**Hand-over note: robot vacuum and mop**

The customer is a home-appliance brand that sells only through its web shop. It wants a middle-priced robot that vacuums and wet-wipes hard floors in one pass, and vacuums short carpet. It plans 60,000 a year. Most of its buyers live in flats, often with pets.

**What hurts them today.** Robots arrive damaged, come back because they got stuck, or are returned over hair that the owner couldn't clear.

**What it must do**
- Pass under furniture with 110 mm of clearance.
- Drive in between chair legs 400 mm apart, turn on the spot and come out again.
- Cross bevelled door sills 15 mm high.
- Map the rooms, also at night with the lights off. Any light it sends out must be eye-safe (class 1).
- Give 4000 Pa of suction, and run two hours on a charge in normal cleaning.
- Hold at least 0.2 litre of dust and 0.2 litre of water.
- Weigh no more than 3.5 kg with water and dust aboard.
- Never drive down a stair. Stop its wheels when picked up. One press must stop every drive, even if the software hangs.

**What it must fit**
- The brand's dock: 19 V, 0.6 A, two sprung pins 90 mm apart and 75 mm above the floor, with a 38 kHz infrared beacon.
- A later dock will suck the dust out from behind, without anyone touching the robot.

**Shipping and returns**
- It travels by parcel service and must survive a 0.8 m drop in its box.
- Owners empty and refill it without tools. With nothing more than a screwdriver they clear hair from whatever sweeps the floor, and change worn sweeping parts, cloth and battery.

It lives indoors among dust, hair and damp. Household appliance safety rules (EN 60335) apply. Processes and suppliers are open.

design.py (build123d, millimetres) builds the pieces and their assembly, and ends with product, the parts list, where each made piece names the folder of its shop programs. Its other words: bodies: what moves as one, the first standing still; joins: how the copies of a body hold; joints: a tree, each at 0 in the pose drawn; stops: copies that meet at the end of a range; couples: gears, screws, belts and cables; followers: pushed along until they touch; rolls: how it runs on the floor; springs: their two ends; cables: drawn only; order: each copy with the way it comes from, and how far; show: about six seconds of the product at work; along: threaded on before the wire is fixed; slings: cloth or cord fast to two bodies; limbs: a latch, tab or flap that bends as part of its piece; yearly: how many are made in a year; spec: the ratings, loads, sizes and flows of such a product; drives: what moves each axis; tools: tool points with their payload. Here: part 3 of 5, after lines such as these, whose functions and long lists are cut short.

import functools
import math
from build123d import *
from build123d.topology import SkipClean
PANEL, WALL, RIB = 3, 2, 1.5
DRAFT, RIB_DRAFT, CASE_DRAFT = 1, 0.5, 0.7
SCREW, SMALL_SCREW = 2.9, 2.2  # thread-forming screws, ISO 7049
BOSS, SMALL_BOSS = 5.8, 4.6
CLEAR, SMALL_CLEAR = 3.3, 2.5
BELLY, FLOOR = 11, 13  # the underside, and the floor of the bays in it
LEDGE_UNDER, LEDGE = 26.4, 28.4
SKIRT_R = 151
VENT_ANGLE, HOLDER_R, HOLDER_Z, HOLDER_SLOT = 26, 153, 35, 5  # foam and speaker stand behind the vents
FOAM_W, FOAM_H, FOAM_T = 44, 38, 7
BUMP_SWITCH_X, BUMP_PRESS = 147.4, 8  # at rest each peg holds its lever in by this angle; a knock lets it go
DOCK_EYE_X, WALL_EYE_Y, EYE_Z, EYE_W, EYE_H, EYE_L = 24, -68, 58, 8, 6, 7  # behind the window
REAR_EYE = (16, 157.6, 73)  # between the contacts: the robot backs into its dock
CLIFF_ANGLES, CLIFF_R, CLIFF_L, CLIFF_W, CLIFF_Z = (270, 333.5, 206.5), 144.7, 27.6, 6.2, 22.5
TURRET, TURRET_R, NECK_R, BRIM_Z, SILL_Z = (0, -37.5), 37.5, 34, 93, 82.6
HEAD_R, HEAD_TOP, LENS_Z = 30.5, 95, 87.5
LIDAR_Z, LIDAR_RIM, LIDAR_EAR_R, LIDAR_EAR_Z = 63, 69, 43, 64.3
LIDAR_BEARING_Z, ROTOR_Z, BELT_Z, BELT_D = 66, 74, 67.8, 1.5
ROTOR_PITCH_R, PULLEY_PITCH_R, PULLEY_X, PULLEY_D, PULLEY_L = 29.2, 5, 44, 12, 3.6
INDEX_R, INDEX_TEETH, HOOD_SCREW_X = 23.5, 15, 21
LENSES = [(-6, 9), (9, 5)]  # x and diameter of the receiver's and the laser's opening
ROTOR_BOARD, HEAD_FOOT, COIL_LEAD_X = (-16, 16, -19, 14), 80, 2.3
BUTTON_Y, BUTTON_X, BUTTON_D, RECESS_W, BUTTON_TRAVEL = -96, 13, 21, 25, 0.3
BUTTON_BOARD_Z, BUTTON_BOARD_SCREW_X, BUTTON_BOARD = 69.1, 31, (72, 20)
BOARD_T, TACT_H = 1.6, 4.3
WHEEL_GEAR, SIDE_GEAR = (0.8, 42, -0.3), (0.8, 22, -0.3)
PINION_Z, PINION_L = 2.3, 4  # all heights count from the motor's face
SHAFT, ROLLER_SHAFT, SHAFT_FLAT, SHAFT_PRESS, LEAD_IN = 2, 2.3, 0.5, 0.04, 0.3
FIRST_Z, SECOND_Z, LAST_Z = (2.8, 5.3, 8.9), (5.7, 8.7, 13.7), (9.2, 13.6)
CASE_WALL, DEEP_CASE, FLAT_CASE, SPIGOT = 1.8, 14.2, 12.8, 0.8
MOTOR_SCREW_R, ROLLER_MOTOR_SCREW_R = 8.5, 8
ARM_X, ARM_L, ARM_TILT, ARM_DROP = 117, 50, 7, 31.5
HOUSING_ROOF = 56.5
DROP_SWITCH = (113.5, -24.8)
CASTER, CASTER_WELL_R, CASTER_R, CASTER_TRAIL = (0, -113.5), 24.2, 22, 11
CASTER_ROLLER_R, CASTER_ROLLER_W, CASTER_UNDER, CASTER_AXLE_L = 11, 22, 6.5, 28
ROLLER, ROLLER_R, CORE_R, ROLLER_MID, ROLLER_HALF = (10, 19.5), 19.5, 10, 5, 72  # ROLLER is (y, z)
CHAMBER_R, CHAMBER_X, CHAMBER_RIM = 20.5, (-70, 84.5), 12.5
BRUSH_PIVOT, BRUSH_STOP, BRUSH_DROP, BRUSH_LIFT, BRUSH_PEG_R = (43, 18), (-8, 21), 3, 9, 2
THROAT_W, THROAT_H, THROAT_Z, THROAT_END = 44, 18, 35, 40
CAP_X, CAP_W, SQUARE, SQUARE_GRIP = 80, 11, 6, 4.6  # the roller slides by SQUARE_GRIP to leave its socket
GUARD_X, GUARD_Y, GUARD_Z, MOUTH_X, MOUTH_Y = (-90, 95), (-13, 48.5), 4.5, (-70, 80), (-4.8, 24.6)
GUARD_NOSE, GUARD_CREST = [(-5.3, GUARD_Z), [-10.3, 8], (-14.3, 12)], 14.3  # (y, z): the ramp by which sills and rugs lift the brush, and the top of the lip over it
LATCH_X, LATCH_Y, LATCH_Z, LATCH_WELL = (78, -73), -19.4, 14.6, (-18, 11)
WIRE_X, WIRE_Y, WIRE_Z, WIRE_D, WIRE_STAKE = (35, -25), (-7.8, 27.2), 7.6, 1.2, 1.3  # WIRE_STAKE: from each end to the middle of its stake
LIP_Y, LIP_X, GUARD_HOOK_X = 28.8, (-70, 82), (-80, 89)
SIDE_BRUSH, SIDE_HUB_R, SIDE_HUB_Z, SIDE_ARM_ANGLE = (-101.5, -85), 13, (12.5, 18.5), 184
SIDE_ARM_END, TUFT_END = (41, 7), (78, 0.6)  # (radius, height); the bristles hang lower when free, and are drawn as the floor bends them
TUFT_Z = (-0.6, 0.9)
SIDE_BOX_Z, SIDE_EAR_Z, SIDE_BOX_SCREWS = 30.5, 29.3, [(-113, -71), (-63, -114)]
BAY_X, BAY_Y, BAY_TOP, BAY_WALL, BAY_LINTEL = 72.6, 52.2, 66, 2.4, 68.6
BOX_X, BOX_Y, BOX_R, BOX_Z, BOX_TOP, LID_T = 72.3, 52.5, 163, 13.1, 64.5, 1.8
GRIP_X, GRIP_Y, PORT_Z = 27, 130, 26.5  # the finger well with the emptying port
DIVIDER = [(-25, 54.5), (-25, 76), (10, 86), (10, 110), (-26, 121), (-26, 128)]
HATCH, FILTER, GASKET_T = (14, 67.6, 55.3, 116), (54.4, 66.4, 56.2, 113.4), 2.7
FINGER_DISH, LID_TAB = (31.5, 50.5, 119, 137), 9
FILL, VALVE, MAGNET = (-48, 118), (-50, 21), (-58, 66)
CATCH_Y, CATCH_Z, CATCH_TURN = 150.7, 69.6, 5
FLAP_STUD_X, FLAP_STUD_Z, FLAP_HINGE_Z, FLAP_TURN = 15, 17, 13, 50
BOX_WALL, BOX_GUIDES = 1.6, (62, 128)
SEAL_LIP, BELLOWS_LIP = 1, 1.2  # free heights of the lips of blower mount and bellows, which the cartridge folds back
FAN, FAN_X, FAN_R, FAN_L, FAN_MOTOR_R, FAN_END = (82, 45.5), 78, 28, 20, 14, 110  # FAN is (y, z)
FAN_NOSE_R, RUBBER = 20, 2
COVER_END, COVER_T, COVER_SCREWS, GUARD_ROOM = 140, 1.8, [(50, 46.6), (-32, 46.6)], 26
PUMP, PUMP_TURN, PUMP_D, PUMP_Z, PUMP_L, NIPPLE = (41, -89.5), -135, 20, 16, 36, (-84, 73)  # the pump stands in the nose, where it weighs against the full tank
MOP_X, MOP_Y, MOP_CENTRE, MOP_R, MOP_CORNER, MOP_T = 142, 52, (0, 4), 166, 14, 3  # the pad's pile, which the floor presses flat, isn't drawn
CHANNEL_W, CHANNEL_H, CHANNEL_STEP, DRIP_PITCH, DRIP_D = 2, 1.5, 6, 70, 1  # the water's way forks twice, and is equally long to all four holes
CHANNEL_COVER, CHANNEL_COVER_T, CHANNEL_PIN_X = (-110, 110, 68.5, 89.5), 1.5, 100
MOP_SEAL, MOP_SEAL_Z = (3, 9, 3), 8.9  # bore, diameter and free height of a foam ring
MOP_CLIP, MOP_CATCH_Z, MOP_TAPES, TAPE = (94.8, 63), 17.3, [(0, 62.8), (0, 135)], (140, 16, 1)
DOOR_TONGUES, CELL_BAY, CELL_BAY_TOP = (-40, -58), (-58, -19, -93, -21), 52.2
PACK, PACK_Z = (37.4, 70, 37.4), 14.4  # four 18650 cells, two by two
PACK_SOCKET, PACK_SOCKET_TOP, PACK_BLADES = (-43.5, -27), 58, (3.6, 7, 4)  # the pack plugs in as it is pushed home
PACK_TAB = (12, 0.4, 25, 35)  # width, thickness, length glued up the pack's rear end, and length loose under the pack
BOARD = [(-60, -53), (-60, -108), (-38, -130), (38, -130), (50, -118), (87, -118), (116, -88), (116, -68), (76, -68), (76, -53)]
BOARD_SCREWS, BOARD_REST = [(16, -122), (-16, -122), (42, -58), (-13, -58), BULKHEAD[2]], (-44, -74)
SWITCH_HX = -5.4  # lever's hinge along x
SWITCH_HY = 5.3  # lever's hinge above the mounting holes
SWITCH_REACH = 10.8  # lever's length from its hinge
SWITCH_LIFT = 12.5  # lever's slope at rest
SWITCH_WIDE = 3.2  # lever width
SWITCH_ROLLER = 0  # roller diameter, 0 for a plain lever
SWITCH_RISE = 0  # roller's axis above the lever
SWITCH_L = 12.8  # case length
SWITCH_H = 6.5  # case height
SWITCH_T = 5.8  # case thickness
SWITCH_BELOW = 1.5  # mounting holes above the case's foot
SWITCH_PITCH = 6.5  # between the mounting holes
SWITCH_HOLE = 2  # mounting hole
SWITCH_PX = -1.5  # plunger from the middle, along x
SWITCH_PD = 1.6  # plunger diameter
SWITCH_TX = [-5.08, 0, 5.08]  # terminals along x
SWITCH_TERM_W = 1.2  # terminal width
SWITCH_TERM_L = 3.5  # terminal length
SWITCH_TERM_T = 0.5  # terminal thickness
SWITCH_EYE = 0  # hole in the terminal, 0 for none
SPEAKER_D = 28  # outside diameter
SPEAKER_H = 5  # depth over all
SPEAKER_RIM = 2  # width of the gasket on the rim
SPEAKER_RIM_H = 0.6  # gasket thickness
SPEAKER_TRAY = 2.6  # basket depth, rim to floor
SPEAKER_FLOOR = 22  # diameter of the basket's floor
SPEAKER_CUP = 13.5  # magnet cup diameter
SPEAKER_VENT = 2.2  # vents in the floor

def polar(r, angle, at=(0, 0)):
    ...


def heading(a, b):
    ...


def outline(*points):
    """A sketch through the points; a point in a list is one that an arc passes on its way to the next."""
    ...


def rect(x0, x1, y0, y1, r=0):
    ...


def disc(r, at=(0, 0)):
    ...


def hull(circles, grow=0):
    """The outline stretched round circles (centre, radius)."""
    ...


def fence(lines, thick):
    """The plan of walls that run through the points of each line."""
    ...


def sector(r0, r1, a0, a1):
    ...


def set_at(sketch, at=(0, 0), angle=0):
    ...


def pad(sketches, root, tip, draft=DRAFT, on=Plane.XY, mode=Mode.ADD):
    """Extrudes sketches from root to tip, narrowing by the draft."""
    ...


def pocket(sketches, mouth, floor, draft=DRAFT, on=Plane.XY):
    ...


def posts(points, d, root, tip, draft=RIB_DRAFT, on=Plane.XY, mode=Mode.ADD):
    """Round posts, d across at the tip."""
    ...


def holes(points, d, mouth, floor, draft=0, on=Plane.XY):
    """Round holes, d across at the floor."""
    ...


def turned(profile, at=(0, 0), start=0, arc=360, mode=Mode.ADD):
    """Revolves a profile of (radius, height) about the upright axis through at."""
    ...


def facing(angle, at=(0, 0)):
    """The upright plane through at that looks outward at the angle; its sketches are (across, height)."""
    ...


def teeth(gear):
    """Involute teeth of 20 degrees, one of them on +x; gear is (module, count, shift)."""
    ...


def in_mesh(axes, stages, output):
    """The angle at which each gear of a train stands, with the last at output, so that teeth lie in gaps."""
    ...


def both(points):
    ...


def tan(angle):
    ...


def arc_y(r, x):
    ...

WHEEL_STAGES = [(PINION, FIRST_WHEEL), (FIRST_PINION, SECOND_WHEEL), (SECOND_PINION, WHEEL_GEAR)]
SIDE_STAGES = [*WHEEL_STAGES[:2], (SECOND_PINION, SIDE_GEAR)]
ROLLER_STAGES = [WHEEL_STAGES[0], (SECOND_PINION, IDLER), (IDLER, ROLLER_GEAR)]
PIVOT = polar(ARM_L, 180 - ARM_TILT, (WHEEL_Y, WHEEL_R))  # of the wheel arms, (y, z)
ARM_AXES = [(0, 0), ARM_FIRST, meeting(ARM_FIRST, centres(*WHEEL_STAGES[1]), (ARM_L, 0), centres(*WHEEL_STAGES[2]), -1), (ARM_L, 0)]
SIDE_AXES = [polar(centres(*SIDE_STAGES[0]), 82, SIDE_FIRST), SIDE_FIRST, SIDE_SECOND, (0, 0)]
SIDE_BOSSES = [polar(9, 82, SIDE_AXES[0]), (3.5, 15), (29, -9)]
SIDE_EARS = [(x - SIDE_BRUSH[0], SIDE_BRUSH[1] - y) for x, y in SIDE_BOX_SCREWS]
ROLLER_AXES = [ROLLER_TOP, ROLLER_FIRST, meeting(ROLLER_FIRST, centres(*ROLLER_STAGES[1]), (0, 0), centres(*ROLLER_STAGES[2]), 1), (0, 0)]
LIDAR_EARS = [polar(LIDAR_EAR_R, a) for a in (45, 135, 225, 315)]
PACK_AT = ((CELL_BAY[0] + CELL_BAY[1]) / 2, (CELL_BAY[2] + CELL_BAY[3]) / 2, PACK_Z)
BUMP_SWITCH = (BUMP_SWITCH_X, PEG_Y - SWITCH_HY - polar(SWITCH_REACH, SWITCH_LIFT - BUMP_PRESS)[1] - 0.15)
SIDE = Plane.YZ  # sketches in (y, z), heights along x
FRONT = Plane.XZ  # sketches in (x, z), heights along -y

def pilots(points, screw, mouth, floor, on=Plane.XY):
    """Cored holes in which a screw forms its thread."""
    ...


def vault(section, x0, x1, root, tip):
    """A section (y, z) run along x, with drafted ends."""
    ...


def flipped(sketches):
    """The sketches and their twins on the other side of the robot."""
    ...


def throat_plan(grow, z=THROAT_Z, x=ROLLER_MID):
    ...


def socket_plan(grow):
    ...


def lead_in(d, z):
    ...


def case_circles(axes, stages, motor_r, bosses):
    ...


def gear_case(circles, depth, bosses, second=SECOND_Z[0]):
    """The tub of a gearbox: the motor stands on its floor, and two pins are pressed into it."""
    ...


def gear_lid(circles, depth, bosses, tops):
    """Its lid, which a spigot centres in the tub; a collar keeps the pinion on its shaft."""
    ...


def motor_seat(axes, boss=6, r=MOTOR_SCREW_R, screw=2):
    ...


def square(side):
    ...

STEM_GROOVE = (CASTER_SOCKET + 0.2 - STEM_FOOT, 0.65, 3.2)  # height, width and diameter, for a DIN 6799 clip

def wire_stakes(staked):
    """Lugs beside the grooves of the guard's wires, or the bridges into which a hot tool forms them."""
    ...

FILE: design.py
def brush_guard(staked):
    (x0, x1), (y0, y1), top = GUARD_X, GUARD_Y, CHAMBER_RIM - 0.1
    tail = lambda t: [(32, GUARD_Z + t), [41, GUARD_Z + 1.5 + t], (y1 - 0.05 - t, top - 2.4 + t * 0.55), (y1 - t, top)]
    (crest_y, ramp_z), tongue = GUARD_NOSE[-1], LATCH_Z + 2.5
    with BuildPart() as guard:
        add(vault(outline((crest_y, GUARD_Z), *tail(0), (crest_y, top)), x0, x1, top, GUARD_Z - 1))
        add(vault(outline((-11.1, top), [-8.9, 9.6], (-4.6, GUARD_Z + 1.8), *tail(1.8)), x0 + 1.8, x1 - 1.8, top, GUARD_Z), mode=Mode.SUBTRACT)
        pad(rect(x0, x1, crest_y, y0), top, GUARD_CREST, 0)  # the nose rises ahead of the housing's rim
        rear = ROLLER[0] + CHAMBER_R
        pad([rect(CHAMBER_X[0] - 1.7, CHAMBER_X[1] + 1.9, rear + 0.1, rear + 1.7), rect(CHAMBER_X[0] - 1.7, CHAMBER_X[0] - 0.1, y0 + 1, rear + 1), rect(CHAMBER_X[1] + 0.3, CHAMBER_X[1] + 1.9, y0 + 1, rear + 1)], GUARD_Z + 1, top, RIB_DRAFT)  # ribs under the chamber's rim
        pad(rect(CHAMBER_X[1] + 0.5, CHAMBER_X[1] + 1.7, ROLLER[0] - 4, ROLLER[0] + 4), top, ROLLER[1] - CAP_W / 2 - 0.05, 0)  # holds the roller's cap up
        pad(rect(CAP_X + 8.2, CAP_X + 9.8, ROLLER[0] - 5, ROLLER[0] + 5), GUARD_Z + 1, ROLLER[1], RIB_DRAFT)  # and in
        pad(rect(LIP_X[0], CHAMBER_X[1] + 1, LIP_Y - 1.9, rear + 0.5), GUARD_Z + 1, GUARD_Z + 4.4, 0)
        pocket(rect(*LIP_X, LIP_Y - 0.83, LIP_Y + 0.83), GUARD_Z, GUARD_Z + 3, 0)  # groove for the lip
        pad([rect(x - 2, x + 2, *y) for x in WIRE_X for y in ((WIRE_Y[0] - 1.2, MOUTH_Y[0] - 0.1), (MOUTH_Y[1] + 0.1, WIRE_Y[1] + 0.4))], GUARD_Z + 1, WIRE_Z + 0.9, 0)
        pocket(rect(*MOUTH_X, *MOUTH_Y, 1), GUARD_Z + 3, GUARD_Z, 0)
        pocket(outline(*GUARD_NOSE, (crest_y - 1, ramp_z), (crest_y - 1, 0), (GUARD_NOSE[0][0], 0)), x0 - 1, x1 + 1, 0, SIDE)
        pocket([rect(x - WIRE_D / 2 + 0.02, x + WIRE_D / 2 - 0.02, WIRE_Y[0] - 0.1, WIRE_Y[1] + 0.1) for x in WIRE_X], WIRE_Z + 1.5, WIRE_Z - WIRE_D / 2, 0)
        wire_stakes(staked)
        for x in LATCH_X:  # tongues for the latches
            pad(outline((crest_y, GUARD_CREST), (y0, GUARD_CREST), (y0 - 0.1, tongue + 1.9), (LATCH_Y + 0.3, tongue + 1.9), (LATCH_Y + 0.3, tongue), (crest_y - 1.6, tongue)), x - 4, x + 4, 0, SIDE)
        y, z = BRUSH_PIVOT
        r = BRUSH_PEG_R + 0.8
        for x in GUARD_HOOK_X:  # forks round the housing's pivots
            pad(rect(x - 1.6, x + 1.6, y - r - 2.2, y + 2), GUARD_Z + 4.5, z + r + 2, RIB_DRAFT)
            pad(outline((y - r - 2.2, GUARD_Z + 1.6), (y + 2, GUARD_Z + 4.2), (y + 2, GUARD_Z + 4.5), (y - r - 2.2, GUARD_Z + 4.5)), x - 1.6, x + 1.6, 0, SIDE)
            pocket(outline((y + 4, z + r + 0.2), (y, z + r), [y - r, z], (y, z - r), (y + 4, z - r - 0.2)), x - 2, x + 2, 0, SIDE)
    return guard.part


def lip_section():
    """(y, z): a tongue in the guard's groove, and a blade that slopes forward to the floor."""
    return [(LIP_Y - 0.8, GUARD_Z + 3), (LIP_Y - 0.8, GUARD_Z), (LIP_Y - 4.6, 1.6), (LIP_Y - 4, 0.6), (LIP_Y + 1.4, GUARD_Z - 0.8), (LIP_Y + 1.4, GUARD_Z), (LIP_Y + 0.8, GUARD_Z), (LIP_Y + 0.8, GUARD_Z + 3)]


def make_guard_lip():
    with BuildPart() as lip:
        pad(outline(*lip_section()), LIP_X[0] + 0.2, LIP_X[1] - 0.2, 0, SIDE)
    return lip.part


def make_guard_wire():
    with BuildPart() as wire:
        posts([(0, 0)], WIRE_D, 0, WIRE_Y[1] - WIRE_Y[0], 0)
    return wire.part


def make_throat_bellows():
    """A grommet in the bay's wall with a lip, drawn free, and three thin folds; z runs forward from the face on which it seals."""
    length, plan = BOX_Y + 0.25 - THROAT_END + 4.5, lambda grow: throat_plan(grow, 0, 0)
    tip, collar, rear, front = -BELLOWS_LIP - 0.3, 0.1, 0.75, 2.75
    folds, skin = [(front + 0.4, 5.4), (6.4, 1.2), (9.4, 5.2), (length - 4.9, 2.7)], 1  # (z, width round the throat) of the crests; skin: a 0.6 wall, measured across
    with BuildPart() as bellows:
        pad(plan(4.4), collar, tip, 55)
        pad(plan(6), collar, rear, 0)
        pad(plan(5.2), rear, front, 0)
        pad(plan(6), front, front + 0.8, 30)  # barb
        loft([Pos(Z=z) * plan(grow) for z, grow in folds], ruled=True)
        pad(plan(2.7), folds[-1][0], length, 0)
        pocket(plan(3.2), collar, tip, 55)
        split(bisect_by=Plane.XY.offset(-BELLOWS_LIP).rotated((RIB_DRAFT, 0, 0)))  # the lip's edge follows the draft of the cartridge
        loft([Pos(Z=z) * plan(grow) for z, grow in ((collar, 3.2), (folds[0][0] + 0.9, 3.2), *((z, grow - skin) for z, grow in folds[1:]), (length - 4.5, 1.1), (length, 1.1))], ruled=True, mode=Mode.SUBTRACT)  # the last part is stretched over the housing's spigot
    return bellows.part


# ---------------------------------------------------------------- side brush; the gearbox's z runs down from the motor's face
SIDE_CIRCLES = case_circles(SIDE_AXES, SIDE_STAGES, 11, SIDE_BOSSES)
SIDE_TOP = SIDE_BOX_Z + DEEP_CASE + WALL
SIDE_SQUARE = 4.6


def make_side_gear_case():
    with BuildPart() as case:
        gear_case(SIDE_CIRCLES, DEEP_CASE, SIDE_BOSSES)
        motor_seat(SIDE_AXES)
    return case.part


def make_side_gear_lid():
    face, nose = DEEP_CASE + WALL, SIDE_TOP - SIDE_HUB_Z[1] - 0.3
    with BuildPart() as lid:
        gear_lid(SIDE_CIRCLES, DEEP_CASE, SIDE_BOSSES, (FIRST_Z[2], SECOND_Z[2]))
        pad([hull([(p, 3.8), (q, r)]) for p, q, r in zip(SIDE_EARS, (SIDE_AXES[3], SIDE_AXES[0]), (6, 5.2))], DEEP_CASE + SPIGOT, SIDE_TOP - SIDE_EAR_Z, 0)
        posts([(0, 0)], 10.6, face, nose)  # plain bearing of the output
        holes([(0, 0)], 7, DEEP_CASE, nose, RIB_DRAFT)
        holes(SIDE_EARS, CLEAR, DEEP_CASE, SIDE_TOP - SIDE_EAR_Z)
        holes(SIDE_BOSSES, SMALL_CLEAR, DEEP_CASE, face)
    return lid.part


def make_side_brush_gear():
    shoulder = SIDE_TOP - SIDE_HUB_Z[1]
    with BuildPart() as gear:
        pad(teeth(SIDE_GEAR), *LAST_Z, 0)
        posts([(0, 0)], 10, LAST_Z[1], DEEP_CASE - 0.1, 0)
        posts([(0, 0)], 6.8, LAST_Z[1], shoulder)
        pad(square(SIDE_SQUARE), shoulder, shoulder + 2.6, 0)
        holes([(0, 0)], 9, LAST_Z[0], LAST_Z[0] + 2.4, DRAFT)
        holes([(0, 0)], 3.4, LAST_Z[0], shoulder - 5.5, RIB_DRAFT)
        pilots([(0, 0)], SMALL_SCREW, shoulder + 2.6, shoulder - 4)
    return gear.part


TUFT_SLOPE = heading(SIDE_ARM_END, TUFT_END)
TUFT_SEATS = [Rotation(0, 0, a) * Location((SIDE_ARM_END[0], 0, SIDE_ARM_END[1]), (0, -TUFT_SLOPE, 0)) for a in (0, 120, 240)]


def tuft_plan():
    """Its root is melted to a foot that widens inward."""
    length = math.dist(SIDE_ARM_END, TUFT_END)
    return outline((-6.5, -1.8), (0.4, -1.2), (1.4, -2.4), (length, -3.4), (length, 3.4), (1.4, 2.4), (0.4, 1.2), (-6.5, 1.8))


def make_side_brush():
    (low, high), (end, z) = SIDE_HUB_Z, SIDE_ARM_END
    with BuildPart() as brush:
        turned([(0, low + 1.9), (2.7, low + 1.9), (2.8, low), (7, low), [11, low + 1.4], (SIDE_HUB_R, high - 1.5), (SIDE_HUB_R, high), (10.6, high), (9.6, low + 3), (5.2, low + 2.4), (5, high), (0, high)], start=60)
        pocket(square(SIDE_SQUARE + 0.05), high, high - 2.8, 0)
        holes([(0, 0)], SMALL_CLEAR, high, low)
        arm = outline((11, high - 3.4), [22, high - 5.2], (end - 8, z - 0.3), (end, z - 1.5), (end, z + 1.8), (end - 8, z + 3.2), [22, high - 2.4], (11, high - 0.6))
        for a, seat in zip((0, 120, 240), TUFT_SEATS):
            pad(arm, -2.7, 2.7, 0, facing(a - 90))
            pocket(tuft_plan(), *TUFT_Z, 0, Plane(seat))  # the arm is moulded round the tuft
    return brush.part


def make_side_bristles():
    with BuildPart() as tuft:
        pad(tuft_plan(), *TUFT_Z, 0)
    return tuft.part


# ---------------------------------------------------------------- lidar, about its axis
LIDAR_CIRCLES = [((0, 0), TURRET_R - 2.2), ((PULLEY_X, 0), 11.4)]
LIDAR_MOTOR_SCREWS = [(PULLEY_X, s * MOTOR_SCREW_R) for s in (1, -1)]
HOOD_SCREWS, HEAD_PINS = both([(HOOD_SCREW_X, 0)]), both([(11, 4)])


def make_lidar_base():
    floor, pitch = LIDAR_Z + WALL, 360 / INDEX_TEETH
    with BuildPart() as base:
        pad(hull(LIDAR_CIRCLES, 1.7), LIDAR_Z, LIDAR_RIM)
        pad([hull([(p, 3.3), ((p[0] * 0.8, p[1] * 0.8), 1.2)]) for p in LIDAR_EARS], LIDAR_EAR_Z, LIDAR_RIM)
        pocket(hull(LIDAR_CIRCLES), LIDAR_RIM, floor)
        posts([(0, 0)], 22.6, floor, LIDAR_BEARING_Z, 0)
        posts([(0, 0)], 19.72, LIDAR_BEARING_Z, LIDAR_BEARING_Z + 6.6, DRAFT)  # bonded seat of a 6804 bearing
        holes([(0, 0)], 16.1, LIDAR_BEARING_Z + 6.6, LIDAR_BEARING_Z + 3.6)  # for the fixed coil
        holes([(0, 0)], 14, LIDAR_Z, LIDAR_BEARING_Z + 3.6, DRAFT)
        pad([sector(INDEX_R, INDEX_R + 1.2, k * pitch, k * pitch + (pitch / 2 if k else pitch / 4)) for k in range(INDEX_TEETH)], floor, floor + 3, 0)  # index ring, one tooth narrow
        holes([(PULLEY_X, 0)], 6.1, LIDAR_Z, floor)
        holes(LIDAR_MOTOR_SCREWS, 2.3, LIDAR_Z, floor)
        holes(LIDAR_EARS, CLEAR - 0.1, LIDAR_Z, LIDAR_RIM, RIB_DRAFT)
    return base.part


def belt_groove(pitch_r, rim_r):
    r = 0.55 * BELT_D
    return [(rim_r, -r - 0.15), (pitch_r - BELT_D / 2 + r, -r), [pitch_r - BELT_D / 2, 0], (pitch_r - BELT_D / 2 + r, r), (rim_r, r + 0.15)]


def make_lidar_rotor():
    foot, rim, top = LIDAR_BEARING_Z, ROTOR_PITCH_R + 0.8, ROTOR_Z + WALL
    groove = [type(p)((p[0], p[1] + BELT_Z)) for p in belt_groove(ROTOR_PITCH_R, rim)]
    with BuildPart() as rotor:
        turned([(3, ROTOR_Z), (14.5, ROTOR_Z), (14.6, foot + 7), (16.03, foot + 7), (16.15, foot), (17.7, foot), (17.85, ROTOR_Z), (27.2, ROTOR_Z), (27.35, foot), (rim, foot), *groove, (rim - 0.15, top), (3, top)], start=90)
        posts(HEAD_PINS, 1.94, top, HEAD_FOOT + 1.2)
        holes(HOOD_SCREWS, SMALL_CLEAR, ROTOR_Z, top)
        pocket(rect(-2, 2, -INDEX_R - 3.4, -INDEX_R + 2.2), ROTOR_Z, top, 0)  # for the index sensor
    return rotor.part


def make_lidar_hood():
    foot = ROTOR_Z + WALL
    with BuildPart() as hood:
        turned([(HEAD_R - 1.5, foot), (HEAD_R, foot), (HEAD_R - 0.3, HEAD_TOP - 1.5), (HEAD_R - 1.6, HEAD_TOP), (0, HEAD_TOP), (0, HEAD_TOP - 1.5), (HEAD_R - 2.4, HEAD_TOP - 1.5), (HEAD_R - 1.8, HEAD_TOP - 2.2)], start=-90)
        posts(HOOD_SCREWS, SMALL_BOSS - 0.2, HEAD_TOP - 1, foot)
        pilots(HOOD_SCREWS, SMALL_SCREW, foot, foot + 12)
        for x, d in LENSES:
            holes([(x, LENS_Z)], d, -HEAD_R - 1, -20, RIB_DRAFT, FRONT)
    return hood.part


def make_lidar_pulley():
    half, r = PULLEY_L / 2, PULLEY_D / 2
    with BuildPart() as pulley:
        turned([(0, -half), (r, -half), *belt_groove(PULLEY_PITCH_R, r), (r, half), (0, half)])
        holes([(0, 0)], SHAFT, -half, half)
        lead_in(SHAFT, -half)
    return pulley.part


# ---------------------------------------------------------------- cartridge with dust bin and water tank
def rear_arc(r, x0, x1):
    return [(x0, arc_y(r, x0)), [(x0 + x1) / 2, arc_y(r, (x0 + x1) / 2)], (x1, arc_y(r, x1))]


def box_plan():
    return outline((-BOX_X, BOX_Y), (BOX_X, BOX_Y), *rear_arc(BOX_R, BOX_X, GRIP_X), (GRIP_X, GRIP_Y), (-GRIP_X, GRIP_Y), *rear_arc(BOX_R, -GRIP_X, -BOX_X))


def tank_plan(wall=BOX_WALL):
    x, r, grip = BOX_X - wall, BOX_R - wall, GRIP_X + wall
    divider = [(DIVIDER[0][0] - 0.7, BOX_Y + wall), *((px - 0.7, py + s * 0.55) for (px, py), s in zip(DIVIDER[1:5], (1, 1, -1, -1))), (DIVIDER[5][0] - 0.7, GRIP_Y - wall)]
    return outline((-x, BOX_Y + wall), *divider, (-grip, GRIP_Y - wall), *rear_arc(r, -grip, -x))


def bin_plan(wall=BOX_WALL):
    x, r, grip = BOX_X - wall, BOX_R - wall, GRIP_X + wall
    divider = [(DIVIDER[0][0] + 0.7, BOX_Y + wall), *((px + 0.7, py - s * 0.55) for (px, py), s in zip(DIVIDER[1:5], (1, 1, -1, -1))), (DIVIDER[5][0] + 0.7, GRIP_Y - wall)]
    return outline((x, BOX_Y + wall), *rear_arc(r, x, grip), (grip, GRIP_Y - wall), *divider[::-1])


def flap_studs(x, z):
    return [(x + s * FLAP_STUD_X, z + FLAP_STUD_Z) for s in (1, -1)]


def make_cartridge():
    floor = BOX_Z + 1.8
    with BuildPart() as box:
        pad(box_plan(), BOX_TOP, BOX_Z, RIB_DRAFT)
        pad([hull([((0.8 - BOX_X, y - 3), 1.35), ((0.8 - BOX_X, y + 3), 1.35)]) for y in BOX_GUIDES], BOX_TOP, BOX_Z, RIB_DRAFT)  # guides that hold it against the blower's seal
        tip = CATCH_Y - 2.5
        stop = BOX_TOP - (tip - GRIP_Y) * tan(CATCH_TURN)
        add([vault(outline((GRIP_Y - 1, stop), (tip, stop), (tip - 0.4, stop - 2), (GRIP_Y - 1, 47.5)), s * 8.8 - 0.9, s * 8.8 + 0.9, stop, 47) for s in (1, -1)])  # stops under the catch
        pocket([tank_plan(), bin_plan()], BOX_TOP, floor, RIB_DRAFT)
        # frame in which the filter stands; the suction draws it onto the two ribs that rise to the lid's gasket
        pad([rect(FILTER[1] - 0.1, BOX_X - 0.8, FILTER[3] - 2.5, FILTER[3] + 1), rect(FILTER[1] - 0.1, BOX_X - 0.8, BOX_Y + 0.8, FILTER[2] + 2.5)], floor, BOX_TOP, RIB_DRAFT)
        pad([rect(FILTER[0] + 5, FILTER[1] - 5, BOX_Y + 1.2, FILTER[2] + 0.1), rect(FILTER[0] - 2, BOX_X - 1.2, FILTER[3] - 0.1, FILTER[3] + 1.8), rect(FILTER[0] - 1.8, FILTER[0] + 0.1, BOX_Y + 1.2, FILTER[2] + 2.5), rect(FILTER[0] - 1.8, FILTER[0] + 0.1, FILTER[3] - 2.5, FILTER[3] + 1)], floor, BOX_TOP - 1.6, RIB_DRAFT)
        pocket([throat_plan(0), disc(4, VALVE), *(disc(1, p) for p in flap_studs(ROLLER_MID, THROAT_Z))], -BOX_Y + 1, -BOX_Y - 3, 0, FRONT)
        pocket([throat_plan(0, PORT_Z, 0), *(disc(1, p) for p in flap_studs(0, PORT_Z))], -GRIP_Y - 1, -GRIP_Y + 3, 0, FRONT)
        holes([FAN], 30, BOX_X + 1, BOX_X - 3, 0, SIDE)
    return box.part


def make_tank_lid():
    top = BOX_TOP + LID_T
    with BuildPart() as lid:
        pad(box_plan(), BOX_TOP, top, 0)
        pad([rect(-BOX_X + 1.75, -BOX_X + 3, BOX_Y + 8, 135), rect(-BOX_X + 8, DIVIDER[0][0] - 6, BOX_Y + 1.75, BOX_Y + 3), rect(BOX_X - 3, BOX_X - 1.75, FILTER[3] + 6, 138), rect(-GRIP_X + 6, GRIP_X - 4, GRIP_Y - 3, GRIP_Y - 1.75)], BOX_TOP, BOX_TOP - 1.4, 0)  # lips that locate it for welding
        posts([MAGNET], 9, BOX_TOP, top - 4.2, 0)
        posts([FILL], 17, BOX_TOP, top - 4, 0)
        pad(rect(FINGER_DISH[0] - 1.6, FINGER_DISH[1] + 1.6, FINGER_DISH[2] - 1.6, FINGER_DISH[3] + 1.6, 4.6), BOX_TOP, top - 6.6)
        pocket(rect(*FINGER_DISH, 3), top, top - 5)  # lets a finger under the bin lid's tab
        pocket(rect(*HATCH, 3), top, BOX_TOP, 0)
        pocket(hatch_plan(0.7), top, top - 0.7, 45)  # lead-in for the gasket
        holes([MAGNET], 6.1, top, top - 3)
        holes([FILL], 14, top, top - 4, DRAFT)
        # the catch: a tongue with a barb, and a tab for the thumb
        tongue = [(GRIP_Y - 1, BOX_TOP), (CATCH_Y - 1.7, BOX_TOP), (CATCH_Y - 1.5, 54.4), (BOX_R - 1.5, 54.4), (BOX_R - 1.5, 56.6), (CATCH_Y + 0.7, 56.6), (CATCH_Y - 0.1, CATCH_Z), (CATCH_Y - 0.9, CATCH_Z), (CATCH_Y - 5.5, top), (GRIP_Y - 1, top)]
        add(vault(outline(*tongue), -10, 10, 54.4, CATCH_Z))
    return lid.part


def hatch_plan(grow):
    return rect(HATCH[0] - grow, HATCH[1] + grow, HATCH[2] - grow, HATCH[3] + grow, max(3 + grow, 0.5))


def make_bin_lid():
    seat = BOX_TOP + LID_T
    with BuildPart() as lid:
        pad(hatch_plan(2.2), seat, seat + 1.7, 0)
        pad(hatch_plan(-2.4), seat, BOX_TOP, 0)
        pocket(hatch_plan(-3.7), BOX_TOP, seat, 0)
        pad(rect(FINGER_DISH[0] + 1, FINGER_DISH[1] - 1, HATCH[3] - 2, HATCH[3] + LID_TAB, 2), seat, seat + 1.7, 0)  # tab to lift it by
    return lid.part


def make_bin_gasket():
    """Closed-cell foam, squeezed a quarter between lid and hatch, and as much onto the top of the filter; the lid lifts with about 11 N."""
    with BuildPart() as gasket:
        pad(hatch_plan(0.9), 0, GASKET_T, 0)
        pocket(hatch_plan(-2.4), 0, GASKET_T, 0)
    return gasket.part


def make_flap():
    """Hangs by two headed studs over the inlet or the emptying port: a thin hinge, and a plate that the suction can't draw in."""
    x, low = THROAT_W / 2 + 2.5, -THROAT_H / 2 - 2
    with BuildPart() as flap:
        pad(rect(-x, x, low, FLAP_STUD_Z + 2.5, 2), 0, -1, 0)
        pad(rect(-x, x, low, THROAT_H / 2 + 1.5, 2), -1, -3, 0)
        posts(flap_studs(0, 0), 2.2, 0, BOX_WALL, 0)
        posts(flap_studs(0, 0), 2, BOX_WALL, BOX_WALL + 0.6, 45)
    return flap.part


def make_fill_plug():
    with BuildPart() as plug:
        turned([(0, -5.4), (6.7, -5.4), (7.7, -4.3), (7.35, -4), (7.4, 0), (10, 0), (10, 1.5), (5.4, 1.5), (5.2, -3.9), (0, -3.9)])
        holes([(0, 0)], 1.3, -3.9, -5.4)  # lets air in as the pump draws
        pad(rect(-3, 3, 8, 15, 1), 0, 1.5, 0)
    return plug.part


def make_blower_mount():
    """Along the blower's axis, from its inlet face. Its lip, drawn free, slopes so that the cartridge slides over it."""
    nose = BOX_X - 0.2 - SEAL_LIP - FAN_X
    with BuildPart() as mount:
        turned([(16.2, nose), (17.2, nose), (FAN_NOSE_R + 0.05, nose + 2.3), (FAN_NOSE_R + 0.05, -RUBBER - 0.9), (FAN_R + RUBBER + 0.05, -RUBBER - 0.9), (FAN_R + RUBBER + 0.05, 9), (FAN_R - 0.6, 9), (FAN_R - 0.6, 0), (FAN_NOSE_R - 1.2, 0), (FAN_NOSE_R - 1.2, nose + 2.5)])
    return mount.part


def make_blower_buffer():
    r = FAN_MOTOR_R
    with BuildPart() as buffer:
        turned([(r - 0.35, -6), (r + RUBBER + 0.05, -6), (r + RUBBER + 0.05, RUBBER), (r - 4, RUBBER), (r - 4, 0), (r - 0.35, 0)])
    return buffer.part


def make_exhaust_foam():
    with BuildPart() as foam:
        pad(rect(-FOAM_W / 2, FOAM_W / 2, 0, FOAM_H), -FOAM_T / 2, FOAM_T / 2, 0)
    return foam.part


# ---------------------------------------------------------------- mop
def mop_outline(inset):
    x, r, y = MOP_X - inset, MOP_R - inset, MOP_Y + inset
    small = MOP_CORNER - inset
    centre = (x - small, MOP_CENTRE[1] + arc_y(r - small, x - small))
    turn = heading(MOP_CENTRE, centre)
    left = [(x, y), (x, centre[1]), list(polar(small, turn / 2, centre)), polar(small, turn, centre)]
    return [*left, [0, MOP_CENTRE[1] + r], *(type(p)((-p[0], p[1])) for p in left[::-1])]


def tape_plan(at, grow=0):
    return rect(at[0] - TAPE[0] / 2 - grow, at[0] + TAPE[0] / 2 + grow, at[1] - TAPE[1] / 2 - grow, at[1] + TAPE[1] / 2 + grow)


DRIP_HOLES = [(k * DRIP_PITCH, NIPPLE[1] + 2 * CHANNEL_STEP) for k in (-1.5, -0.5, 0.5, 1.5)]
CHANNEL_PINS = both([(CHANNEL_PIN_X, NIPPLE[1] + 2)])


def channel_lines():
    """From the nipple to the middle, then to each half, then to each hole."""
    first, second, third = (NIPPLE[1] + k * CHANNEL_STEP for k in range(3))
    forks = [[(x, second), (x, third)] for x in (DRIP_PITCH, -DRIP_PITCH)]
    return [[NIPPLE, (0, first), (0, second)], [forks[0][0], forks[1][0]], *forks, DRIP_HOLES[:2], DRIP_HOLES[2:]]


def make_mop_plate():
    """Above the pad."""
    top, (x, y), cross = MOP_T + PANEL, MOP_CLIP, CHANNEL_COVER[3] + 2
    with BuildPart() as plate:
        pad(outline(*mop_outline(1.5)), MOP_T, BELLY)
        pocket(outline(*mop_outline(3.2)), BELLY, top)
        reach = arc_y(MOP_R - 2.5, cross - MOP_CENTRE[1]) - 0.6
        pad([rect(-reach, reach, cross, cross + 1.3), *(rect(k * 50 - 0.65, k * 50 + 0.65, cross + 0.5, MOP_CENTRE[1] + arc_y(MOP_R - 2.5, k * 50)) for k in (-1, 0, 1))], top, BELLY - 0.5, RIB_DRAFT)  # ribs
        pocket(fence(channel_lines(), CHANNEL_W), top, top - CHANNEL_H, 0)
        holes(DRIP_HOLES, DRIP_D, MOP_T, top)
        posts(CHANNEL_PINS, 3, top, top + CHANNEL_COVER_T, 0)
        pocket([tape_plan(p, 0.3) for p in MOP_TAPES], MOP_T, MOP_T + TAPE[2], 0)
        pad(flipped([rect(x - 1.8, x, y - 4, y + 4)]), top, MOP_CATCH_Z + 2.9, RIB_DRAFT)  # clips, with ramps both ways: the plate pulls off by hand
        for s in (1, -1):
            pad(outline((s * (x - 3), top), (s * (x - 1), top), (s * (x - 1), top + 2)), -y - 3.8, -y + 3.8, 0, FRONT)  # fillets at their roots
        pocket(flipped([rect(x - 0.3, x + 1.6, y - 3.4, y + 3.4)]), MOP_T, MOP_CATCH_Z + 0.7, RIB_DRAFT)
        barb = [(-0.5, -0.6), (0.8, 0.7), (0.8, 1), (-0.5, 2.9)]
        for s in (1, -1):
            pad(outline(*((s * (x + u), MOP_CATCH_Z + v) for u, v in barb)), -y - 3, -y + 3, 0, FRONT)
    return plate.part


def make_channel_cover():
    """Closes the mop plate's channels, so that each stroke of the pump is shared out under pressure."""
    low = MOP_T + PANEL
    with BuildPart() as cover:
        pad(rect(*CHANNEL_COVER, 2), low, low + CHANNEL_COVER_T, 0)
        posts([NIPPLE], MOP_SEAL[1] - 0.4, low + CHANNEL_COVER_T, MOP_SEAL_Z, 0)
        holes([NIPPLE], CHANNEL_W, low, MOP_SEAL_Z)
        holes(CHANNEL_PINS, 3.2, low, MOP_SEAL_Z)
    return cover.part


def make_mop_seal():
    """Squeezed three tenths against the belly, round the drip hole."""
    bore, d, high = MOP_SEAL
    with BuildPart() as seal:
        pad(disc(d / 2), 0, high, 0)
        holes([(0, 0)], bore, 0, high)
    return seal.part


def make_mop_pad():
    with BuildPart() as cloth:
        pad(outline(*mop_outline(0)), 0, MOP_T, 0)
    return cloth.part


def make_hook_tape():
    with BuildPart() as tape:
        pad(tape_plan((0, 0)), 0, TAPE[2], 0)
    return tape.part


# ---------------------------------------------------------------- boards
def make_main_board():
    with BuildPart() as board:
        pad(outline(*BOARD), 0, BOARD_T, 0)
        holes(BOARD_SCREWS, 3.2, 0, BOARD_T)
    return board.part


def make_rotor_board():
    with BuildPart() as board:
        pad(rect(*ROTOR_BOARD), 0, BOARD_T, 0)
        holes(HEAD_PINS, 2.1, 0, BOARD_T)
    return board.part


def make_button_board():
    with BuildPart() as board:
        pad(rect(-BUTTON_BOARD[0] / 2, BUTTON_BOARD[0] / 2, -BUTTON_BOARD[1] / 2, BUTTON_BOARD[1] / 2), 0, BOARD_T, 0)
        holes(both([(BUTTON_BOARD_SCREW_X, 0)]), 2.7, 0, BOARD_T)
    return board.part


# ---------------------------------------------------------------- bought parts
def pan_screw(d, length, head, high, pointed=True):
    tip = [(0, -length), (0.1 * d, -length), (d / 2, 0.8 * d - length)] if pointed else [(0, -length), (d / 2 - 0.25, -length), (d / 2, 0.25 - length)]
    with BuildPart() as screw:
        turned([*tip, (d / 2, 0), (head / 2, 0), (head / 2, 0.5 * high), [0.43 * head, 0.82 * high], (0.3 * head, high), (0, high)])
        pocket([rect(-0.25 * head, 0.25 * head, -0.06 * head, 0.06 * head), rect(-0.06 * head, 0.06 * head, -0.25 * head, 0.25 * head)], high, 0.4 * high, 0)
    return screw.part


def ring(bore, d, z0, z1):
    with BuildPart() as piece:
        turned([(bore / 2, z0), (d / 2, z0), (d / 2, z1), (bore / 2, z1)])
    return piece.part


def dowel(d, length):
    with BuildPart() as pin:
        turned([(0, 0), (0.4 * d, 0), (d / 2, 0.1 * d), (d / 2, length - 0.1 * d), (0.4 * d, length), (0, length)])
    return pin.part


def make_e_clip():
    with BuildPart() as clip:
        turned([(STEM_GROOVE[2] / 2, 0), (3.5, 0), (3.5, 0.6), (STEM_GROOVE[2] / 2, 0.6)])
        pocket(outline((0, -1.3), (4, -2), (4, 2), (0, 1.3)), 0, 0.6, 0)
    return clip.part


def can_motor(d, length, boss, boss_h, shaft, screw_r, thread, encoder=False):
    """A brushed can motor: its face on z = 0, the shaft toward +z, the screws along y."""
    with BuildPart() as motor:
        turned([(0, -length - 1.5), (3, -length - 1.5), (3, -length), (d / 2 - 0.5, -length), (d / 2 - 0.5, 3 - length), (d / 2, 3 - length), (d / 2, -0.8), (d / 2 - 0.8, 0), (boss / 2, 0), (boss / 2, boss_h), (0, boss_h)])
        pad([rect(s * 0.33 * d - 0.2, s * 0.33 * d + 0.2, -1.2, 1.2) for s in (1, -1)], -length, -length - 3, 0)  # terminals
        if encoder:
            pad(disc(d / 2 - 1), -length - 1.5, -length - 2.7, 0)  # Hall board
            pad([rect(-2, 2, 7, 8.5), rect(-6, 6, -10, -7)], -length - 2.7, -length - 6, 0)  # Hall sensor and socket
        holes([(0, s * screw_r) for s in (1, -1)], thread, 0, -3)
        holes([(0, 0)], shaft + 0.05, boss_h, -length - 3)
    return motor.part


def motor_shaft(d, length, magnet=False, knurled=False):
    """Its end has a flat for a pinion, or a straight knurl for a pulley."""
    end = (d + SHAFT_PRESS * knurled) / 2
    with BuildPart() as shaft:
        turned([(0, -length - 1), (d / 2, -length - 1), (d / 2, PINION_Z - 0.2), (end, PINION_Z), (end, 7.8), (d / 2 - 0.2, 8), (0, 8)])
        if not knurled:
            pocket(rect(-d, d, d / 2 - SHAFT_FLAT, d), 8, PINION_Z + LEAD_IN - 0.1, 0)
        if magnet:
            turned([(0, -length - 5.8), (6, -length - 5.8), (6, -length - 3.3), (d / 2, -length - 3.3), (d / 2, -length), (0, -length)])
    return shaft.part


def make_blower():
    """Along its axis from the inlet; the air leaves through slots round the rim."""
    end = FAN_END - FAN_X
    with BuildPart() as blower:
        turned([(12, 0), (FAN_R, 0), (FAN_R, FAN_L), (FAN_MOTOR_R, FAN_L), (FAN_MOTOR_R, end), (0, end), (0, end - 3), (1.55, end - 3), (1.55, FAN_L - 1.5), (FAN_R - 1.5, FAN_L - 1.5), (FAN_R - 1.5, 1.5), (12, 1.5)])
        pocket([sector(FAN_R - 3, FAN_R + 1, 45 * k + 5, 45 * k + 40) for k in range(8)], 10.5, FAN_L - 2, 0)
    return blower.part


def make_impeller():
    with BuildPart() as impeller:
        turned([(0, 6), (3, 6), (5, 12), (24, 12), (24, 13), (1.5, 13), (1.5, FAN_END - FAN_X - 3.2), (0, FAN_END - FAN_X - 3.2)])
        turned([(12, 2.2), (13, 2.2), (24, 6), (24, 7), (12, 3.2)])
        pad([outline(polar(11, a), list(polar(17.5, a + 22)), polar(23.8, a + 50), polar(23.8, a + 53), list(polar(17.5, a + 26)), polar(11, a + 5)) for a in range(0, 360, 40)], 12, 6.3, 0)
    return impeller.part


def make_pump():
    with BuildPart() as pump:
        turned([(0, 0), (PUMP_D / 2, 0), (PUMP_D / 2, 22), (PUMP_D / 2 + 0.6, 22), (PUMP_D / 2 + 0.6, PUMP_L), (0, PUMP_L)])
        posts(both([(4.5, PUMP_L - 6)]), 3.2, 5, 17, 0, FRONT)
        holes(both([(4.5, PUMP_L - 6)]), 1.6, 17, 4, 0, FRONT)
    return pump.part


def make_water_spigot():
    """An elbow: z points into the tank's valve, the barb along -x."""
    with BuildPart() as elbow:
        turned([(0, -9), (3, -9), (3, -BAY_WALL), (2.55, -BAY_WALL), (2.55, -0.2), (1.5, -0.2), (1.5, 7), (1, 8), (0, 8)])
        posts([(0, -6.2)], 3.2, 0, -10, 0, SIDE)
        holes([(0, 0)], 1.6, 8, -7)
        holes([(0, -6.2)], 1.6, -10, 0, 0, SIDE)
    return elbow.part

def make_tank_valve():
    """Drawn as the spigot holds it open; its lips close when the cartridge is pulled out."""
    with BuildPart() as valve:
        turned([(2, -0.6), (4.8, -0.6), (4.8, 0), (4.3, 0), (4.3, BOX_WALL), (5.4, BOX_WALL), (5.4, 2.9), (2.6, 3.4), (2.3, 5.5), (1.3, 5.5), (1.3, 1)])
    return valve.part


def make_speaker_basket():
    a, b, g = SPEAKER_D / 2 - SPEAKER_RIM - 0.8, SPEAKER_FLOOR / 2, -SPEAKER_RIM_H
    with BuildPart() as basket:
        with BuildSketch(Plane.XZ):  # 0.5 mm sheet, pressed to a tray with a flat rim
            with BuildLine():
                Polyline((0, -SPEAKER_TRAY), (b, -SPEAKER_TRAY), (a, g), (SPEAKER_D / 2, g), (SPEAKER_D / 2, g - 0.5), (a + 0.5, g - 0.5), (b + 0.4, -SPEAKER_TRAY - 0.5), (0, -SPEAKER_TRAY - 0.5), close=True)
            make_face()
        revolve(axis=Axis.Z)
        with PolarLocations((SPEAKER_CUP + SPEAKER_FLOOR) / 4, 6):
            Cylinder(SPEAKER_VENT / 2, 100, mode=Mode.SUBTRACT)
        with Locations((0, 0, -SPEAKER_H)):
            Cylinder(SPEAKER_CUP / 2, SPEAKER_H - SPEAKER_TRAY, align=(Align.CENTER, Align.CENTER, Align.MIN))  # the magnet in its cup
        fillet(basket.edges().group_by(Axis.Z)[0], 0.5)
    return basket.part


def make_speaker_cone():
    a, g, c = SPEAKER_D / 2 - SPEAKER_RIM, -SPEAKER_RIM_H, SPEAKER_CUP * 0.36
    roll, low = 0.07 * SPEAKER_D, -SPEAKER_TRAY + 0.6
    with BuildPart() as cone:
        with BuildSketch(Plane.XZ):  # rim, roll, cone and dome: one curve drawn twice, 0.25 mm apart
            with BuildLine():
                for up in (0, 0.25):
                    Line((a - 0.02, g + up), (a - 0.8, g + up))
                    ThreePointArc((a - 0.8, g + up), (a - 0.8 - roll / 2, g + up + 0.1 * roll), (a - 0.8 - roll, g + up))
                    Line((a - 0.8 - roll, g + up), (c, low + up))
                    ThreePointArc((c, low + up), (c / 2, low + up + 0.19 * c), (0, low + up + 0.25 * c))
                Line((a - 0.02, g), (a - 0.02, g + 0.25))
                Line((0, low + 0.25 * c), (0, low + 0.25 * c + 0.25))
            make_face()
        revolve(axis=Axis.Z)
    return cone.part


def make_speaker_gasket():
    with BuildPart() as gasket:
        Cylinder(SPEAKER_D / 2, SPEAKER_RIM_H, align=(Align.CENTER, Align.CENTER, Align.MAX))
        Cylinder(SPEAKER_D / 2 - SPEAKER_RIM, SPEAKER_RIM_H, align=(Align.CENTER, Align.CENTER, Align.MAX), mode=Mode.SUBTRACT)
    return gasket.part


def make_speaker_terminals():
    wide = (SPEAKER_FLOOR - SPEAKER_CUP) / 2 - 0.6
    with BuildPart() as terminals:
        with Locations((0, -(SPEAKER_FLOOR + SPEAKER_CUP) / 4, -SPEAKER_TRAY - 0.5)):
            Box(SPEAKER_CUP * 0.38, wide, 0.6, align=(Align.CENTER, Align.CENTER, Align.MAX))
        with Locations((-SPEAKER_CUP * 0.1, -(SPEAKER_FLOOR + SPEAKER_CUP) / 4, -SPEAKER_TRAY - 1.1), (SPEAKER_CUP * 0.1, -(SPEAKER_FLOOR + SPEAKER_CUP) / 4, -SPEAKER_TRAY - 1.1)):
            Cylinder(min(wide, SPEAKER_CUP * 0.2) * 0.4, 0.2, align=(Align.CENTER, Align.CENTER, Align.MAX))  # solder
    return terminals.part


def make_switch_case():
    top = SWITCH_H - SWITCH_BELOW
    with BuildPart() as case:
        with Locations((0, top - SWITCH_H / 2, SWITCH_T / 2)):
            Box(SWITCH_L, SWITCH_H, SWITCH_T)
        chamfer(case.edges().filter_by(Axis.Z), 0.4)
        with Locations((-SWITCH_PITCH / 2, 0, SWITCH_T / 2), (SWITCH_PITCH / 2, 0, SWITCH_T / 2)):
            Cylinder(SWITCH_HOLE / 2, SWITCH_T, mode=Mode.SUBTRACT)
        with Locations((SWITCH_PX, top - 1.4, SWITCH_T / 2)):
            Box(SWITCH_PD + 0.9, 2.8, SWITCH_PD + 0.1, mode=Mode.SUBTRACT)  # the plunger's guide
        with Locations((SWITCH_HX, SWITCH_HY, SWITCH_T / 2)):
            Cylinder(0.65, SWITCH_WIDE + 0.2, mode=Mode.SUBTRACT)  # groove for the lever's hinge
        with BuildSketch(Plane.XY.offset(SWITCH_T - 1.2)):
            with Locations((0, top - SWITCH_H / 2)):
                Rectangle(SWITCH_L, SWITCH_H)
                Rectangle(SWITCH_L - 0.4, SWITCH_H - 0.4, mode=Mode.SUBTRACT)
        extrude(amount=0.15, mode=Mode.SUBTRACT)  # joint of case and cover
    return case.part


def make_switch_lever():
    under = (SWITCH_PX - SWITCH_HX) * math.tan(math.radians(SWITCH_LIFT)) + SWITCH_HY  # the lever's height over the plunger
    foot = SWITCH_H - SWITCH_BELOW - 1
    with BuildPart() as lever:
        with Locations(Location((SWITCH_HX, SWITCH_HY, SWITCH_T / 2), (0, 0, SWITCH_LIFT))):
            Cylinder(0.6, SWITCH_WIDE)  # rolled end, the hinge
            with Locations((SWITCH_REACH / 2, 0, 0)):
                Box(SWITCH_REACH, 0.3, SWITCH_WIDE)
            if SWITCH_ROLLER:
                with Locations((SWITCH_REACH, SWITCH_RISE / 2 + 0.3, SWITCH_WIDE / 2 - 0.15), (SWITCH_REACH, SWITCH_RISE / 2 + 0.3, 0.15 - SWITCH_WIDE / 2)):
                    Box(2, SWITCH_RISE + 0.9, 0.3)  # ears
                with Locations((SWITCH_REACH, SWITCH_RISE, 0)):
                    Cylinder(SWITCH_ROLLER / 2, SWITCH_WIDE - 0.6)
                    Cylinder(0.6, SWITCH_WIDE + 0.4)
        with Locations(Location((SWITCH_PX, (under - 0.1 + foot) / 2, SWITCH_T / 2), (90, 0, 0))):
            Cylinder(SWITCH_PD / 2, under - 0.1 - foot)  # the plunger, which follows the lever
    return lever.part


def make_switch_terminals():
    with BuildPart() as tabs:
        with Locations(*[(x, -SWITCH_BELOW - SWITCH_TERM_L / 2, SWITCH_T / 2) for x in SWITCH_TX]):
            Box(SWITCH_TERM_T, SWITCH_TERM_L, SWITCH_TERM_W)
        if SWITCH_EYE:
            with Locations(*[Location((x, -SWITCH_BELOW - SWITCH_TERM_L + 2.2, SWITCH_T / 2), (0, 90, 0)) for x in SWITCH_TX]):
                Cylinder(SWITCH_EYE / 2, 2, mode=Mode.SUBTRACT)
    return tabs.part


def make_tact_switch():
    with BuildPart() as case:
        pad(rect(-3, 3, -3, 3), 0, 3.4, 0)
        holes([(0, 0)], 3.6, 3.4, 2.4 - BUTTON_TRAVEL)
    return case.part


def make_cliff_sensor():
    with BuildPart() as sensor:
        pad(rect(1 - CLIFF_W / 2, CLIFF_W / 2 - 1, 1.25 - CLIFF_L / 2, CLIFF_L / 2 - 1.25, 1), 4.2, LEDGE - CLIFF_Z, 0)
        posts([(0, -7), (0, 0), (0, 7)], 3, 4.2, 1.3, 0)  # emitter and receivers
        pad(rect(-1.8, 1.8, -4, 4), LEDGE - CLIFF_Z, 10, 0)  # socket
    return sensor.part


def make_infrared_eye():
    with BuildPart() as eye:
        pad(rect(-EYE_W / 2 + 0.05, EYE_W / 2 - 0.05, -EYE_H / 2 + 0.05, EYE_H / 2 - 0.05), -EYE_L + 3, 3, 0)
        posts([(0, 0)], 4, 3, 4, 10)
    return eye.part


def make_ranging_head():
    seat, foot = ROTOR_Z + WALL + BOARD_T, HEAD_FOOT
    with BuildPart() as head:
        pad(rect(-16, 16, -6, 16, 2), foot, foot + 1.2, 0)  # its board
        pad(rect(-13, 14, -3, 14, 1), foot + 1.2, LENS_Z + 5, 0)
        posts([*HEAD_PINS, (0, 12)], 4, foot, seat, 0)  # feet
        for x, d in LENSES:
            posts([(x, LENS_Z)], d - 0.6, -13, -25, 0, FRONT)
        holes(HEAD_PINS, 2.08, seat, foot + 1.6)
    return head.part


def make_index_sensor():
    with BuildPart() as sensor:
        pad(rect(-1.95, 1.95, -INDEX_R - 3.35, -INDEX_R + 2.15), LIDAR_Z + WALL + 0.8, ROTOR_Z + WALL, 0)
        pocket(rect(-3, 3, -INDEX_R - 1.9, -INDEX_R + 0.7), LIDAR_Z, LIDAR_RIM + 1, 0)
    return sensor.part


def make_lidar_belt():
    path = hull([((0, 0), ROTOR_PITCH_R), ((PULLEY_X, 0), PULLEY_PITCH_R)]).outer_wire()
    with BuildPart() as belt:
        sweep(Plane(path @ 0, z_dir=path % 0) * disc(BELT_D / 2), path)
    return belt.part


def make_battery_pack():
    w, length, h = PACK
    with BuildPart() as pack:
        pad(rect(-w / 2, w / 2, 0, h, 9), -length / 2, length / 2, 0, FRONT)
        pocket(blade_plan(0, PACK_SOCKET[1] - PACK_AT[1]), h, h - PACK_BLADES[2] - 0.5, 0)
    return pack.part


def make_battery_tab():
    """Lies flat between the door's ribs; pulled down, it draws the pack from its socket."""
    (wide, thick, glued, loose), end = PACK_TAB, PACK[1] / 2
    with BuildPart() as tab:
        pad(outline((end - loose, 0), (end - loose, -thick), (end + thick, -thick), (end + thick, glued), (end, glued), (end, 0)), -wide / 2, wide / 2, 0, SIDE)
    return tab.part


def blade_plan(x, y):
    return set_at(rect(-PACK_BLADES[0] / 2, PACK_BLADES[0] / 2, -PACK_BLADES[1] / 2, PACK_BLADES[1] / 2), (x, y))


def make_battery_socket():
    (x, y), roof = PACK_SOCKET, CELL_BAY_TOP + WALL
    with BuildPart() as socket:
        pad(socket_plan(1), CELL_BAY_TOP, CELL_BAY_TOP + 1, 0)
        pad(socket_plan(0), CELL_BAY_TOP, PACK_SOCKET_TOP, 0)
        pad(blade_plan(PACK_AT[0], y), CELL_BAY_TOP, PACK_Z + PACK[2] - PACK_BLADES[2], 0)  # the blades, drawn as one block
        for s in (1, -1):  # its two latches
            pad(outline((x + s * 7.5, roof + 0.05), (x + s * 8.7, roof + 0.05), (x + s * 7.5, roof + 3)), -y - 2, -y + 2, 0, FRONT)
    return socket.part


def make_filter():
    x0, x1, y0, y1 = FILTER
    low, high = BOX_Z + 1.8, BOX_TOP - 0.2
    with BuildPart() as element:
        pad(rect(x0, x1, y0, y1), low, high, 0)
        pocket(rect(y0 + 2.5, y1 - 2.5, low + 2.5, high - 2.5), x0, x1, 0, SIDE)
        folds = [(x0 + 1.5 + (x1 - x0 - 3) * (k % 2), y0 + 2 + (y1 - y0 - 4) * k / 22) for k in range(23)]
        pad([hull([(a, 0.3), (b, 0.3)]) for a, b in zip(folds, folds[1:])], low + 2, high - 2, 0)  # pleats
    return element.part


def make_reed_switch():
    with BuildPart() as reed:
        pad(rect(-7, 7, -1.5, 1.5), 0, 3, 0)
    return reed.part


# ---------------------------------------------------------------- where the modules stand
SIDES = {"left": 1, "right": -1}
ARM = {s: Location(Plane((s * ARM_X, *PIVOT), x_dir=(0, *polar(1, -ARM_TILT)), z_dir=(s, 0, 0))) for s in (1, -1)}
ROLLER_BOX = Location(Plane((CHAMBER_X[0] - WALL, *ROLLER), x_dir=(0, -1, 0), z_dir=(-1, 0, 0)))
SIDE_BOX = Location((*SIDE_BRUSH, SIDE_TOP), (180, 0, 0))
LIDAR = Pos(*TURRET)
ROLLER_TURN = 75
ROLLER_AT = Location((ROLLER_MID, *ROLLER), (ROLLER_TURN, 0, 0))
BRUSH_AT = Location((*SIDE_BRUSH, 0), (0, 0, SIDE_ARM_ANGLE))
ALONG_X, UPWARD = Rot(0, 90, 0), Rot(180, 0, 0)


def handed(points, s):
    return [(x, s * y) for x, y in points]


def train(box, axes, stages, output):
    """The place of the motor, and of each gear from its pinion to the output."""
    gears = [box * Location((*p, 0), (0, 0, a)) for p, a in zip(axes, in_mesh(axes, stages, output))]
    return [box * Location((*axes[0], 0), (0, 0, heading(*axes[:2]))), *gears]


def spots(box, points, z, turn=Rot(0, 0, 0)):
    return [box * Pos(*p, z) * turn for p in points]


ARM_TRAIN = {s: train(ARM[s], handed(ARM_AXES, s), WHEEL_STAGES, 0) for s in (1, -1)}
ROLLER_TRAIN = train(ROLLER_BOX, ROLLER_AXES, ROLLER_STAGES, -ROLLER_TURN - 45)
SIDE_TRAIN = train(SIDE_BOX, SIDE_AXES, SIDE_STAGES, -SIDE_ARM_ANGLE)
TRAINS = [ARM_TRAIN[1], ARM_TRAIN[-1], SIDE_TRAIN, ROLLER_TRAIN]
ON_ROOF = HOUSING_ROOF + 1.8 + SWITCH_T / 2
SWITCHES = [place * Pos(Z=-SWITCH_T / 2) for place in (
    Location((*DROP_SWITCH, ON_ROOF), (180, 0, 0)),
    Location((-DROP_SWITCH[0], DROP_SWITCH[1], ON_ROOF), (0, 0, 180)),
    Location((*BUMP_SWITCH, LEDGE + SWITCH_T / 2)),
    Location((-BUMP_SWITCH[0], BUMP_SWITCH[1], LEDGE + SWITCH_T / 2), (0, 180, 0)),
)]
SWITCH_PRESS = (0, 0, BUMP_PRESS, BUMP_PRESS)
LEVERS = [place * Location((SWITCH_HX, SWITCH_HY, 0), (0, 0, -press)) * Pos(-SWITCH_HX, -SWITCH_HY) for place, press in zip(SWITCHES, SWITCH_PRESS)]
SPEAKER_AT = Pos(*polar(HOLDER_R + HOLDER_SLOT / 2 - 0.05, 180 - VENT_ANGLE), HOLDER_Z + SPEAKER_D / 2) * Location(facing(180 - VENT_ANGLE)) * Rot(0, 0, 180)
COVER_TOP = BAY_LINTEL + COVER_T
CLIFFS = [Location((*polar(CLIFF_R, a), CLIFF_Z), (0, 0, a)) for a in CLIFF_ANGLES]
EYE_R = SKIRT_R - 1.5
EYES = [Location(facing(270, (x, -arc_y(EYE_R, x))).shift_origin((x, -arc_y(EYE_R, x), EYE_Z))) for x in (DOCK_EYE_X, -DOCK_EYE_X)]
EYES.append(Location(Plane((-arc_y(EYE_R, WALL_EYE_Y), WALL_EYE_Y, EYE_Z), x_dir=(0, 1, 0), z_dir=(-1, 0, 0))))
REAR_EYES = [Location(facing(90).shift_origin((0, 0, REAR_EYE[2])).offset(REAR_EYE[1])) * Pos(X=-x) for x in (REAR_EYE[0], -REAR_EYE[0])]
PUMP_AT = Location((*PUMP, PUMP_Z), (0, 0, PUMP_TURN))
BOX_LEAN = lambda z: (BOX_TOP - z) * tan(RIB_DRAFT)
FLAPS = [Location((ROLLER_MID, BOX_Y + BOX_WALL + BOX_LEAN(THROAT_Z), THROAT_Z), (90 + RIB_DRAFT, 0, 0)), Location((0, GRIP_Y - BOX_LEAN(PORT_Z), PORT_Z), (90 - RIB_DRAFT, 0, 0))]
CASTER_AXLE = (CASTER[0], CASTER[1] + CASTER_TRAIL, CASTER_ROLLER_R)
WHEEL_MOTOR_L, ROLLER_MOTOR_L, SIDE_MOTOR_L, LIDAR_MOTOR_L = 30.8, 37.8, 18, 12.3  # cans 370, 385, 320 and 300

if __name__ == "__main__":
    screw, long_screw = pan_screw(SCREW, 9.5, 5.5, 2.4), pan_screw(SCREW, 13, 5.5, 2.4)
    small_screw, strip_screw = pan_screw(SMALL_SCREW, 6.5, 4.2, 1.8), pan_screw(SMALL_SCREW, 9.5, 4.2, 1.8)
    m2_screw, m25_screw = pan_screw(2, 4, 4, 1.6, False), pan_screw(2.5, 4, 5, 2.1, False)
